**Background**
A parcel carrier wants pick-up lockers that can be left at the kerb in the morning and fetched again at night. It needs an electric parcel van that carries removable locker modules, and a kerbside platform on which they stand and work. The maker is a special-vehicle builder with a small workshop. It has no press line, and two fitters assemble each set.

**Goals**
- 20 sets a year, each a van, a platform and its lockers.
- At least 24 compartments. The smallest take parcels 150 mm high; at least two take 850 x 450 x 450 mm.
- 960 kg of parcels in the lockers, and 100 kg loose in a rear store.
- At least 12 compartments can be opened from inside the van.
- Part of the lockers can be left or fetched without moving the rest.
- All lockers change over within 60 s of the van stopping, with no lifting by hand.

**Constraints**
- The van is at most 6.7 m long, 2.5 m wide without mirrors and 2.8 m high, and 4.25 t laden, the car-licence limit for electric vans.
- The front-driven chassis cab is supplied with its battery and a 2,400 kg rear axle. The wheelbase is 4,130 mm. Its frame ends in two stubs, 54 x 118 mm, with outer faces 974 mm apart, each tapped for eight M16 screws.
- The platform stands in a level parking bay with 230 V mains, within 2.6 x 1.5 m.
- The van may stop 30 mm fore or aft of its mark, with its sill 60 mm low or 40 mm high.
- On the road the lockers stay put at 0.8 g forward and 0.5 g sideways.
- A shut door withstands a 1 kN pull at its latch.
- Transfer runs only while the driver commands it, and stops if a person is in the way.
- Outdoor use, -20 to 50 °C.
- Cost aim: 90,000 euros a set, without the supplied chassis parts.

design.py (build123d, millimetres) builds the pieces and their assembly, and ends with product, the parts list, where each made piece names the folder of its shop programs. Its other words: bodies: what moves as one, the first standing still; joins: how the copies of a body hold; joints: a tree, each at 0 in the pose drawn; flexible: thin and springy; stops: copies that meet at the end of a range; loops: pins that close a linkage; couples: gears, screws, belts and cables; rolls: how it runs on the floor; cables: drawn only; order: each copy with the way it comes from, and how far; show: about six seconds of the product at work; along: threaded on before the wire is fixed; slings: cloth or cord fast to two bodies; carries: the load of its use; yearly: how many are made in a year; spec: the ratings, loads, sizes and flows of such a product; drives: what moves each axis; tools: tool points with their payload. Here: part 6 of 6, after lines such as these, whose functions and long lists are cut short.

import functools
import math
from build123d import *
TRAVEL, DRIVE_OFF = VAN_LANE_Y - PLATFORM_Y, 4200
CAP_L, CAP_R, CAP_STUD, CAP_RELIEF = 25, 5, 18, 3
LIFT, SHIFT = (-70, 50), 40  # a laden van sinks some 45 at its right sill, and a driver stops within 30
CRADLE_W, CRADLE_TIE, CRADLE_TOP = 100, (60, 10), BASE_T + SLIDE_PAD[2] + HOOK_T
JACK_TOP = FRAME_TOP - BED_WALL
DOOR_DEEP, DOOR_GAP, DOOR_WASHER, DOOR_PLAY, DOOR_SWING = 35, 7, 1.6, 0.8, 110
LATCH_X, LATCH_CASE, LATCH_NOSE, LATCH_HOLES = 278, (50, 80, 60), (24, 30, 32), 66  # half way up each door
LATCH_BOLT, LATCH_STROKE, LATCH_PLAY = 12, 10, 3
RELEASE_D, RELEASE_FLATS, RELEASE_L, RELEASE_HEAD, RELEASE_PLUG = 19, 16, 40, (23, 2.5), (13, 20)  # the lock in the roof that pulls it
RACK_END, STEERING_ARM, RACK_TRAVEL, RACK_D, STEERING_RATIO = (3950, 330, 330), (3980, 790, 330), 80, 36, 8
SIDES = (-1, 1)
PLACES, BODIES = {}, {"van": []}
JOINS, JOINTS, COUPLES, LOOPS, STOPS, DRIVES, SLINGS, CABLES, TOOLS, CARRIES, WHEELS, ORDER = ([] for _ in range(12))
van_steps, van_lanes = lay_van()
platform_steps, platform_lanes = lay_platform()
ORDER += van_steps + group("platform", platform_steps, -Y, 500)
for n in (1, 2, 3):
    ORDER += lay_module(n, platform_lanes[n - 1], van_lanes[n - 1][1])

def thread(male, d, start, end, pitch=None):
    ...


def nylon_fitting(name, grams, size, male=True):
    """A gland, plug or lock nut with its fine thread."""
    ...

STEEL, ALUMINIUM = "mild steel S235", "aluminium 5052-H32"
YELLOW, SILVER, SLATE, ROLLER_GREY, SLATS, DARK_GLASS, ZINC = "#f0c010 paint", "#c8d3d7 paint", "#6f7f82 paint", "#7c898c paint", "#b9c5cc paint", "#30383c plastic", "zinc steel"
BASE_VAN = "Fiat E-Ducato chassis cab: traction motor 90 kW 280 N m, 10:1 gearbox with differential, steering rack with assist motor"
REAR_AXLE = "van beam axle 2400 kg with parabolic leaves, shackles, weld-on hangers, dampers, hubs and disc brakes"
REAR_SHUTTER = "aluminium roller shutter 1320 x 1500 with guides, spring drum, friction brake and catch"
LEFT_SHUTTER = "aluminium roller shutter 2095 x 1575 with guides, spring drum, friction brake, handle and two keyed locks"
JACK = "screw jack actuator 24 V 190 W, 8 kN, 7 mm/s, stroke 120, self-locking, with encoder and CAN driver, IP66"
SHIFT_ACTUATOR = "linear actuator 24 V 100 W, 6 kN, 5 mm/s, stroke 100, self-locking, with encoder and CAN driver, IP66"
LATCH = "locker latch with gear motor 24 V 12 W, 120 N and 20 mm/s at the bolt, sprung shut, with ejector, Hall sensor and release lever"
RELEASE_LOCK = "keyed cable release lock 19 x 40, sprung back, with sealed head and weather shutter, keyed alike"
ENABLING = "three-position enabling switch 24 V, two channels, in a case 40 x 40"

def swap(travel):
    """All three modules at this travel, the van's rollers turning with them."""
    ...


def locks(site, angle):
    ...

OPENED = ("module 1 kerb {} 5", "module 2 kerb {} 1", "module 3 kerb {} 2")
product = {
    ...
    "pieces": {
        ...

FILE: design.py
        "Rear leaf": {"bought": REAR_AXLE, "material": "steel", "finish": "black paint", "grams": 19000},
        "Rear calliper": {"bought": REAR_AXLE, "material": "cast iron", "finish": "dark grey paint", "grams": 5000},
        "Rear wheel bearing": {"bought": REAR_AXLE, "material": "steel", "finish": "steel", "grams": 1200},
        "Rear shutter frame": {"bought": REAR_SHUTTER, "material": "aluminium", "finish": YELLOW, "grams": 11000},
        "Rear curtain": {"bought": REAR_SHUTTER, "material": "aluminium slats on polyester webbing", "finish": SLATS, "grams": 3700, "flexible": True},
        "Rear shutter rail": {"bought": REAR_SHUTTER, "material": "aluminium", "finish": SLATS, "grams": 1200},
        "Shutter catch": {"bought": REAR_SHUTTER, "material": "PA6", "finish": "black plastic", "grams": 50},
        "Rear cap": {"folder": "rear_cap", "material": ALUMINIUM, "finish": YELLOW},
        "Roof sheet": {"folder": "roof_sheet", "material": ALUMINIUM, "finish": YELLOW},
        "Side panel right": {"folder": "side_panel_right", "material": ALUMINIUM, "finish": YELLOW},
        "Pillar panel": {"folder": "pillar_panel", "material": ALUMINIUM, "finish": YELLOW},
        "Sill panel": {"folder": "sill_panel", "material": ALUMINIUM, "finish": YELLOW},
        "Corner panel": {"folder": "corner_panel", "material": ALUMINIUM, "finish": YELLOW},
        "Side cap": {"folder": "side_cap", "material": ALUMINIUM, "finish": YELLOW},
        "Corner cap right": {"folder": "corner_cap_right", "material": "ABS", "finish": YELLOW},
        "Side panel left": {"folder": "side_panel_left", "material": ALUMINIUM, "finish": YELLOW},
        "Corner cap left": {"folder": "corner_cap_left", "material": "ABS", "finish": YELLOW},
        "Left shutter frame": {"bought": LEFT_SHUTTER, "material": "aluminium", "finish": YELLOW, "grams": 17600},
        "Left curtain": {"bought": LEFT_SHUTTER, "material": "aluminium slats on polyester webbing", "finish": SLATS, "grams": 5920, "flexible": True},
        "Left shutter rail": {"bought": LEFT_SHUTTER, "material": "aluminium", "finish": SLATS, "grams": 2350},
        "Base rail": {"folder": "base_rail", "material": STEEL, "finish": SLATE},
        "Base tie": {"folder": "base_tie", "material": STEEL, "finish": SLATE},
        "Base lug": {"folder": "base_lug", "material": STEEL, "finish": SLATE},
        "Slide pad": {"folder": "slide_pad", "material": "acetal (POM)", "finish": "black plastic"},
        "Cradle rail": {"folder": "cradle_rail", "material": STEEL, "finish": SLATE},
        "Cradle tie": {"folder": "cradle_tie", "material": STEEL, "finish": SLATE},
        "Cradle end tube": {"folder": "cradle_end_tube", "material": STEEL, "finish": SLATE},
        "Cradle long tube": {"folder": "cradle_long_tube", "material": STEEL, "finish": SLATE},
        "Cradle lug": {"folder": "cradle_lug", "material": STEEL, "finish": SLATE},
        "Guide sleeve": {"folder": "guide_sleeve", "material": "stainless steel 304", "finish": "stainless steel"},
        "Large washer M12": {"bought": "large washer ISO7093 M12, 37 x 3, zinc steel", "material": "steel", "finish": ZINC, "grams": 22.2},
        "Shift actuator": {"bought": SHIFT_ACTUATOR, "material": "aluminium", "finish": "dark grey paint", "grams": 2600},
        "Shift rod": {"bought": SHIFT_ACTUATOR, "material": "stainless steel", "finish": "stainless steel", "grams": 600},
        "Screw M10x40": {"bought": "ISO4762 M10x40"},
        "Lock nut M10": {"bought": "ISO7040 M10"},
        "Screw M8x12": {"bought": "ISO4762 M8x12 with nylon locking patch"},
        "Mains supply": {"bought": "sealed power supply 230 V to 24 V 1500 W, fused, earthed case, IP67", "material": "aluminium", "finish": "aluminium", "grams": 6000},
        "Platform long tube": {"folder": "platform_long_tube", "material": STEEL, "finish": SLATE},
        "Platform cross tube": {"folder": "platform_cross_tube", "material": STEEL, "finish": SLATE},
        "Deck apron": {"folder": "deck_apron", "material": STEEL, "finish": SLATE},
        "Guide strip": {"folder": "guide_strip", "material": "phenolic laminate", "finish": "black plastic"},
        "Jack": {"bought": JACK, "material": "aluminium", "finish": "dark grey paint", "grams": 5000},
        "Jack ram": {"bought": JACK, "material": "stainless steel", "finish": "stainless steel", "grams": 1800, "threads": [thread(False, 12, (0, 0, JACK_TOP - CRADLE_TOP), (0, 0, JACK_TOP - CRADLE_TOP - 24))]},
        "Screw M12x30": {"bought": "ISO4762 M12x30 with thread lock"},
        "Axle cap": {"folder": "axle_cap", "material": "free-cutting steel 11SMnPb30", "finish": ROLLER_GREY, "threads": [thread(True, 8, (0, 0, -CAP_STUD), (0, 0, -CAP_RELIEF))]},
        "Platform deck": {"folder": "platform_deck", "material": STEEL, "finish": SLATE},
        "Deck plug": {"bought": "rubber grommet, blind, for a 40 mm hole, 40 x 32, 2 mm panel", "material": "rubber", "finish": "black rubber", "grams": 7.8, "flexible": True},
        "Charging pad": {"bought": "inductive power transmitter 24 V 30 W, 80 x 80, 10 mm reach, IP67", "material": "PBT", "finish": "black plastic", "grams": 480},
        "Long skirt": {"folder": "long_skirt", "material": STEEL, "finish": SLATE},
        "Short skirt": {"folder": "short_skirt", "material": STEEL, "finish": SLATE},
        "Front skirt": {"folder": "front_skirt", "material": STEEL, "finish": SLATE},
        "Van side skirt": {"folder": "van_side_skirt", "material": STEEL, "finish": SLATE},
        "Clinch nut M5": {"bought": "CLINCH M5"},
        "Service hatch": {"folder": "service_hatch", "material": STEEL, "finish": SLATE},
        "Height sensor": {"bought": "laser profile sensor 24 V 1 W, 30 degree fan, 50 to 350 mm, class 1, IP67", "material": "PBT", "finish": "black plastic", "grams": 60},
        "Module base": {"folder": "module_base", "material": ALUMINIUM, "finish": SILVER},
        "Runner": {"folder": "runner", "material": "aluminium 6061-T6", "finish": SILVER},
        "Stop bar": {"folder": "stop_bar", "material": "aluminium 6061-T6", "finish": SILVER},
        "Column back": {"folder": "column_back", "material": ALUMINIUM, "finish": SILVER},
        "Board back": {"folder": "board_back", "material": ALUMINIUM, "finish": SILVER},
        "Seam bead": {"bought": "polyurethane sealant", "material": "rubber", "finish": "grey rubber", "grams": 250},
        "Antenna": {"bought": "flat mobile-network antenna 120 x 22, IP67", "material": "ABS", "finish": "grey plastic", "grams": 25},
        "Charging pickup": {"bought": "inductive power receiver 24 V 30 W, 80 x 80, IP67", "material": "PBT", "finish": "black plastic", "grams": 190},
        "Hook cover": {"folder": "hook_cover", "material": ALUMINIUM, "finish": SILVER},
        "Small locker side": {"folder": "small_locker_side", "material": ALUMINIUM, "finish": SILVER},
        "Locker shelf": {"folder": "locker_shelf", "material": ALUMINIUM, "finish": SILVER},
        "Latch": {"bought": LATCH, "material": "zinc steel", "finish": "zinc steel", "grams": 320, "threads": [thread(False, 4, (0, s * LATCH_HOLES / 2, 0), (0, s * LATCH_HOLES / 2, -12)) for s in SIDES]},
        "Latch bolt": {"bought": LATCH, "material": "steel", "finish": "steel", "grams": 26},
        "Lead duct": {"bought": "self-adhesive PVC trunking 25 x 25 on foam tape, 514 long", "material": "PVC", "finish": "grey plastic", "grams": 80},

        "Small locker door": {"folder": "small_locker_door", "material": ALUMINIUM, "finish": SILVER},
        "Small door liner": {"folder": "small_door_liner", "material": ALUMINIUM, "finish": SILVER},
        "Small door frame": {"folder": "small_door_frame", "material": ALUMINIUM, "finish": SILVER},
        "Small door seal": {"bought": "self-adhesive EPDM foam seal, D section 10 x 10, 1530 long", "material": "foam", "finish": "black rubber", "grams": 46},
        "Hinge washer": {"bought": "NYLON M8"},
        "Large locker side": {"folder": "large_locker_side", "material": ALUMINIUM, "finish": SILVER},
        "Large locker door": {"folder": "large_locker_door", "material": ALUMINIUM, "finish": SILVER},
        "Large door liner": {"folder": "large_door_liner", "material": ALUMINIUM, "finish": SILVER},
        "Large door frame": {"folder": "large_door_frame", "material": ALUMINIUM, "finish": SILVER},
        "Large door seal": {"bought": "self-adhesive EPDM foam seal, D section 10 x 10, 2100 long", "material": "foam", "finish": "black rubber", "grams": 63},
        "Locker roof": {"folder": "locker_roof", "material": ALUMINIUM, "finish": SILVER},
        "Hinge rod": {"folder": "hinge_rod", "material": "stainless steel 304", "finish": "stainless steel"},
        "Tall locker side": {"folder": "tall_locker_side", "material": ALUMINIUM, "finish": SILVER},
        "Tall locker door": {"folder": "tall_locker_door", "material": ALUMINIUM, "finish": SILVER},
        "Tall door liner": {"folder": "tall_door_liner", "material": ALUMINIUM, "finish": SILVER},
        "Tall door frame": {"folder": "tall_door_frame", "material": ALUMINIUM, "finish": SILVER},
        "Tall door seal": {"bought": "self-adhesive EPDM foam seal, D section 10 x 10, 3140 long", "material": "foam", "finish": "black rubber", "grams": 94},
        "Medium locker side": {"folder": "medium_locker_side", "material": ALUMINIUM, "finish": SILVER},
        "Medium locker door": {"folder": "medium_locker_door", "material": ALUMINIUM, "finish": SILVER},
        "Medium door liner": {"folder": "medium_door_liner", "material": ALUMINIUM, "finish": SILVER},
        "Medium door frame": {"folder": "medium_door_frame", "material": ALUMINIUM, "finish": SILVER},
        "Medium door seal": {"bought": "self-adhesive EPDM foam seal, D section 10 x 10, 1780 long", "material": "foam", "finish": "black rubber", "grams": 53},
        "Locker board": {"folder": "locker_board", "material": "FR4", "finish": "green"},
        "Locker modem": {"bought": "locker controller with mobile modem, RS-485, charger and backup battery 24 V 3 Ah", "material": "ABS", "finish": "dark grey plastic", "grams": 650},
        "Electrics cover": {"folder": "electrics_cover", "material": ALUMINIUM, "finish": SILVER},
        "Clinch nut M4": {"bought": "CLINCH M4"},
        "Security screw": {"bought": "button head screw with pin-hexagon security socket M4 x 8, stainless", "material": "stainless steel", "finish": "stainless steel", "grams": 1.2, "threads": [thread(True, 4, (0, 0, 0), (0, 0, -8))]},
        "Stop gusset": {"folder": "stop_gusset", "material": STEEL, "finish": SLATE},
        "Hinge plate": {"folder": "hinge_plate", "material": ALUMINIUM, "finish": SILVER},
        "Bulkhead rail": {"folder": "bulkhead_rail", "material": STEEL, "finish": YELLOW},
        "Upper bulkhead": {"folder": "upper_bulkhead", "material": ALUMINIUM, "finish": YELLOW},
        "Stub shim": {"folder": "stub_shim", "material": STEEL, "finish": ZINC},
        "Sensor bracket": {"folder": "sensor_bracket", "material": STEEL, "finish": SLATE},
        "Kick up post": {"folder": "kick_up_post", "material": "structural steel S355", "finish": YELLOW},
        "Door strike": {"folder": "door_strike", "material": ALUMINIUM, "finish": SILVER},
        "Small latch post": {"folder": "small_latch_post", "material": ALUMINIUM, "finish": SILVER},
        "Medium latch post": {"folder": "medium_latch_post", "material": ALUMINIUM, "finish": SILVER},
        "Large latch post": {"folder": "large_latch_post", "material": ALUMINIUM, "finish": SILVER},
        "Tall latch post": {"folder": "tall_latch_post", "material": ALUMINIUM, "finish": SILVER},
        "Deck radar": {"bought": "safety radar sensor 24 V 2 W, 60 GHz, PL d, 2 m reach, 80 x 80, IP67", "material": "PBT", "finish": "dark grey plastic", "grams": 420},
        "Lip edge": {"bought": "rubber switching edge 8 x 6, made up as a U of 2182 x 1310, self-adhesive, 8k2, IP67", "material": "rubber EPDM", "finish": "#6f7f82 rubber", "grams": 240},
        "Head seal": {"bought": "self-adhesive EPDM strip 38 x 6, 610 long", "material": "rubber EPDM", "finish": "black rubber", "grams": 150},
        "Enabling switch": {"bought": ENABLING, "material": "PA6", "finish": "yellow plastic", "grams": 55},
        "Enabling button": {"bought": ENABLING, "material": "PA6", "finish": "black plastic", "grams": 7},
        "Brake unit": {"bought": BASE_VAN, "material": "aluminium", "finish": "aluminium", "grams": 4500},
        "Release lock": {"bought": RELEASE_LOCK, "material": "zinc alloy", "finish": "chrome", "grams": 50, "threads": [thread(True, RELEASE_D, (0, 0, 0), (0, 0, -RELEASE_L), 1)]},
        "Release plug": {"bought": RELEASE_LOCK, "material": "brass", "finish": "chrome", "grams": 20},
        "Release nut": {"bought": RELEASE_LOCK, "material": "steel", "finish": ZINC, "grams": 3.2, "threads": [thread(False, RELEASE_D, (0, 0, 3), (0, 0, 0), 1)]},
        "Rod washer": {"bought": "large washer ISO7093 M4, 12 x 1, stainless", "material": "stainless steel", "finish": "stainless steel", "grams": 0.8},
        "Shutter bolt": {"bought": LEFT_SHUTTER, "material": "stainless steel", "finish": "stainless steel", "grams": 125},
        "Signal gland": nylon_fitting("cable gland M25 x 1.5 with a seal for six cables of 3 to 4 mm, nylon, IP68", 17, 25),
        "Power gland": nylon_fitting("cable gland M25 x 1.5 with a seal for four cables of 5 to 6 mm, nylon, IP68", 17, 25),
        "Single gland": nylon_fitting("cable gland M20 x 1.5, cable 7 to 13 mm, nylon, IP68", 11, 20),
        "Single gland nut": nylon_fitting("gland lock nut M20 x 1.5, nylon", 1.9, 20, False),
        "Station gland": nylon_fitting("cable gland M16 x 1.5, cable 4 to 8 mm, nylon, IP68", 6.5, 16),
        "Blanking plug": nylon_fitting("blanking plug M25 x 1.5 with sealing ring, nylon, IP68", 7, 25),
        "Lead grommet": {"bought": "rubber grommet for a 12 mm hole, 12 x 8, 2 mm panel", "material": "rubber", "finish": "black rubber", "grams": 0.8, "flexible": True},
    },
    "bodies": BODIES,
    "joins": JOINS,
    "joints": JOINTS,
    "couples": COUPLES,
    "loops": LOOPS,
    "stops": STOPS,
    "slings": SLINGS,
    "drives": DRIVES,
    "tools": TOOLS,
    "carries": CARRIES,
    "rolls": {"along": [1, 0, 0], "wheels": WHEELS},
    # Rails
    #   350 V, 260 A: traction battery, two orange cables to the inverter, which feeds the traction motor; the charger sits on it. A third orange cable, 5 A, feeds the converter.
    #   24 V, 60 A in the van: converter and buffer battery, through the contactor and the fuse block to three lane boards, 20 A each.
    #   24 V, 60 A in the platform: mains supply (230 V, 7 A), through its own contactor and fuses to three lane boards, or, while these rest, to four jacks (8 A each) and the shift actuator (4 A),
    #     each on a 6 mm cable from a switched fuse of its own. While the lanes run the jacks only creep after the sill.
    #   The standing fuses lie ahead of each contactor: they feed controller and safety relay, and on the platform the charging pads (1.5 A each).
    #   24 V, 1.2 A in each module: from the pad under it, across 8 mm, to its pickup and the locker controller, which keeps its battery charged; that battery serves on the road, for a day and a half.
    #   12 V: the base van's own net, for steering assist, brake unit, pump, fan, lamps and display.
    # Drivers and inputs
    #   Lane gearmotor (8 A, 17 A peak), its brake (0.5 A) and encoder: main bridge, brake output and encoder input of its lane board, one 9 mm cable.
    #   Lock actuators (1.7 A) and their switches: the two small bridges and inputs of the lane board, a 5 mm cable each. Lane sensors: its inputs, a 4 mm cable each.
    #   Jacks and shift actuator: drivers built in, on one CAN line (5 mm) that runs from the platform's controller both ways, from plug to plug.
    #   Latches (0.5 A) and their Hall sensors: nine outputs and inputs of the module's locker board, a 3 mm lead each; RS-485 to the locker controller.
    #     Without power, the service key in a column's roof draws all its bolts by a pull cable.
    #   Van's safety relay: its three stop buttons, the enabling switch, the light barrier across the left opening, and the switching edges on both jambs of the right one.
    #     Interlock with the base van, a 4 mm lead each: the relay lets lanes and locks move only while the brake unit's switch reports the parking brake on, and its second output
    #     enables the inverter only while the contactor is open, no module lies across the sill (lane sensors), and all six locks are shut. The enable is read at standstill only.
    #   Platform's safety relay: its own stop button, the switching edge on its lip, and a radar in each lane, whose field is the deck ahead of the module and the pavement beside it.
    #   Each relay drops its contactor, whereupon the brakes close, and through the two safety radios stops the other side too. The radios' data channel links the two controllers.
    #   Platform and modules move only while the driver holds the enabling switch beside the cab's display, which the van's controller feeds from the three cameras.
    #   The two docking cameras look down on the deck and the kerb, and read the platform's combs for the shift; the height sensor reads the van's sill for the lift, which follows it through a swap.
    #   The cameras also show how far off and how askew the van stands: beyond 220 mm between the end rollers of any lane, or 0.4 degrees, the controllers keep all locks shut.
    #   Rear brakes: from the base van's brake unit a brake line (6 mm), a parking brake cable (8 mm) and a speed sensor's lead (4 mm) to each wheel.
    "cables": CABLES,
    "order": ORDER,
    "show": [
        {"move": {"cradle": 0.75 * SHIFT, "deck": LIFT[1] - 10}, "seconds": 0.5},
        {"move": {"cradle": -0.75 * SHIFT, "deck": LIFT[0] + 20}, "seconds": 0.7},
        {"move": {"cradle": 0, "deck": 0}, "seconds": 0.5},
        {"move": swap(TRAVEL), "seconds": 2},
        {"move": locks("van", 90), "seconds": 0.4},
        {"move": locks("van", 0), "seconds": 0.4},
        {"move": swap(0), "seconds": 2},
        {"move": {**locks("platform", 90), **{name.format("latch"): LATCH_STROKE for name in OPENED}, "steering": -0.4 * RACK_TRAVEL}, "seconds": 0.6},
        {"move": {**{name.format("door"): DOOR_SWING for name in OPENED}, "steering": 0.4 * RACK_TRAVEL}, "seconds": 0.8},
        {"move": {"steering": 0}, "seconds": 0.3},
        {"move": {"roll": DRIVE_OFF, "dock": DRIVE_OFF}, "seconds": 1.5},
    ],
    "spec": {"size": [6075, None, None], "grams": 3000000, "volts": 24, "use": "vehicle, outdoor", "celsius": [-20, 50]},
}
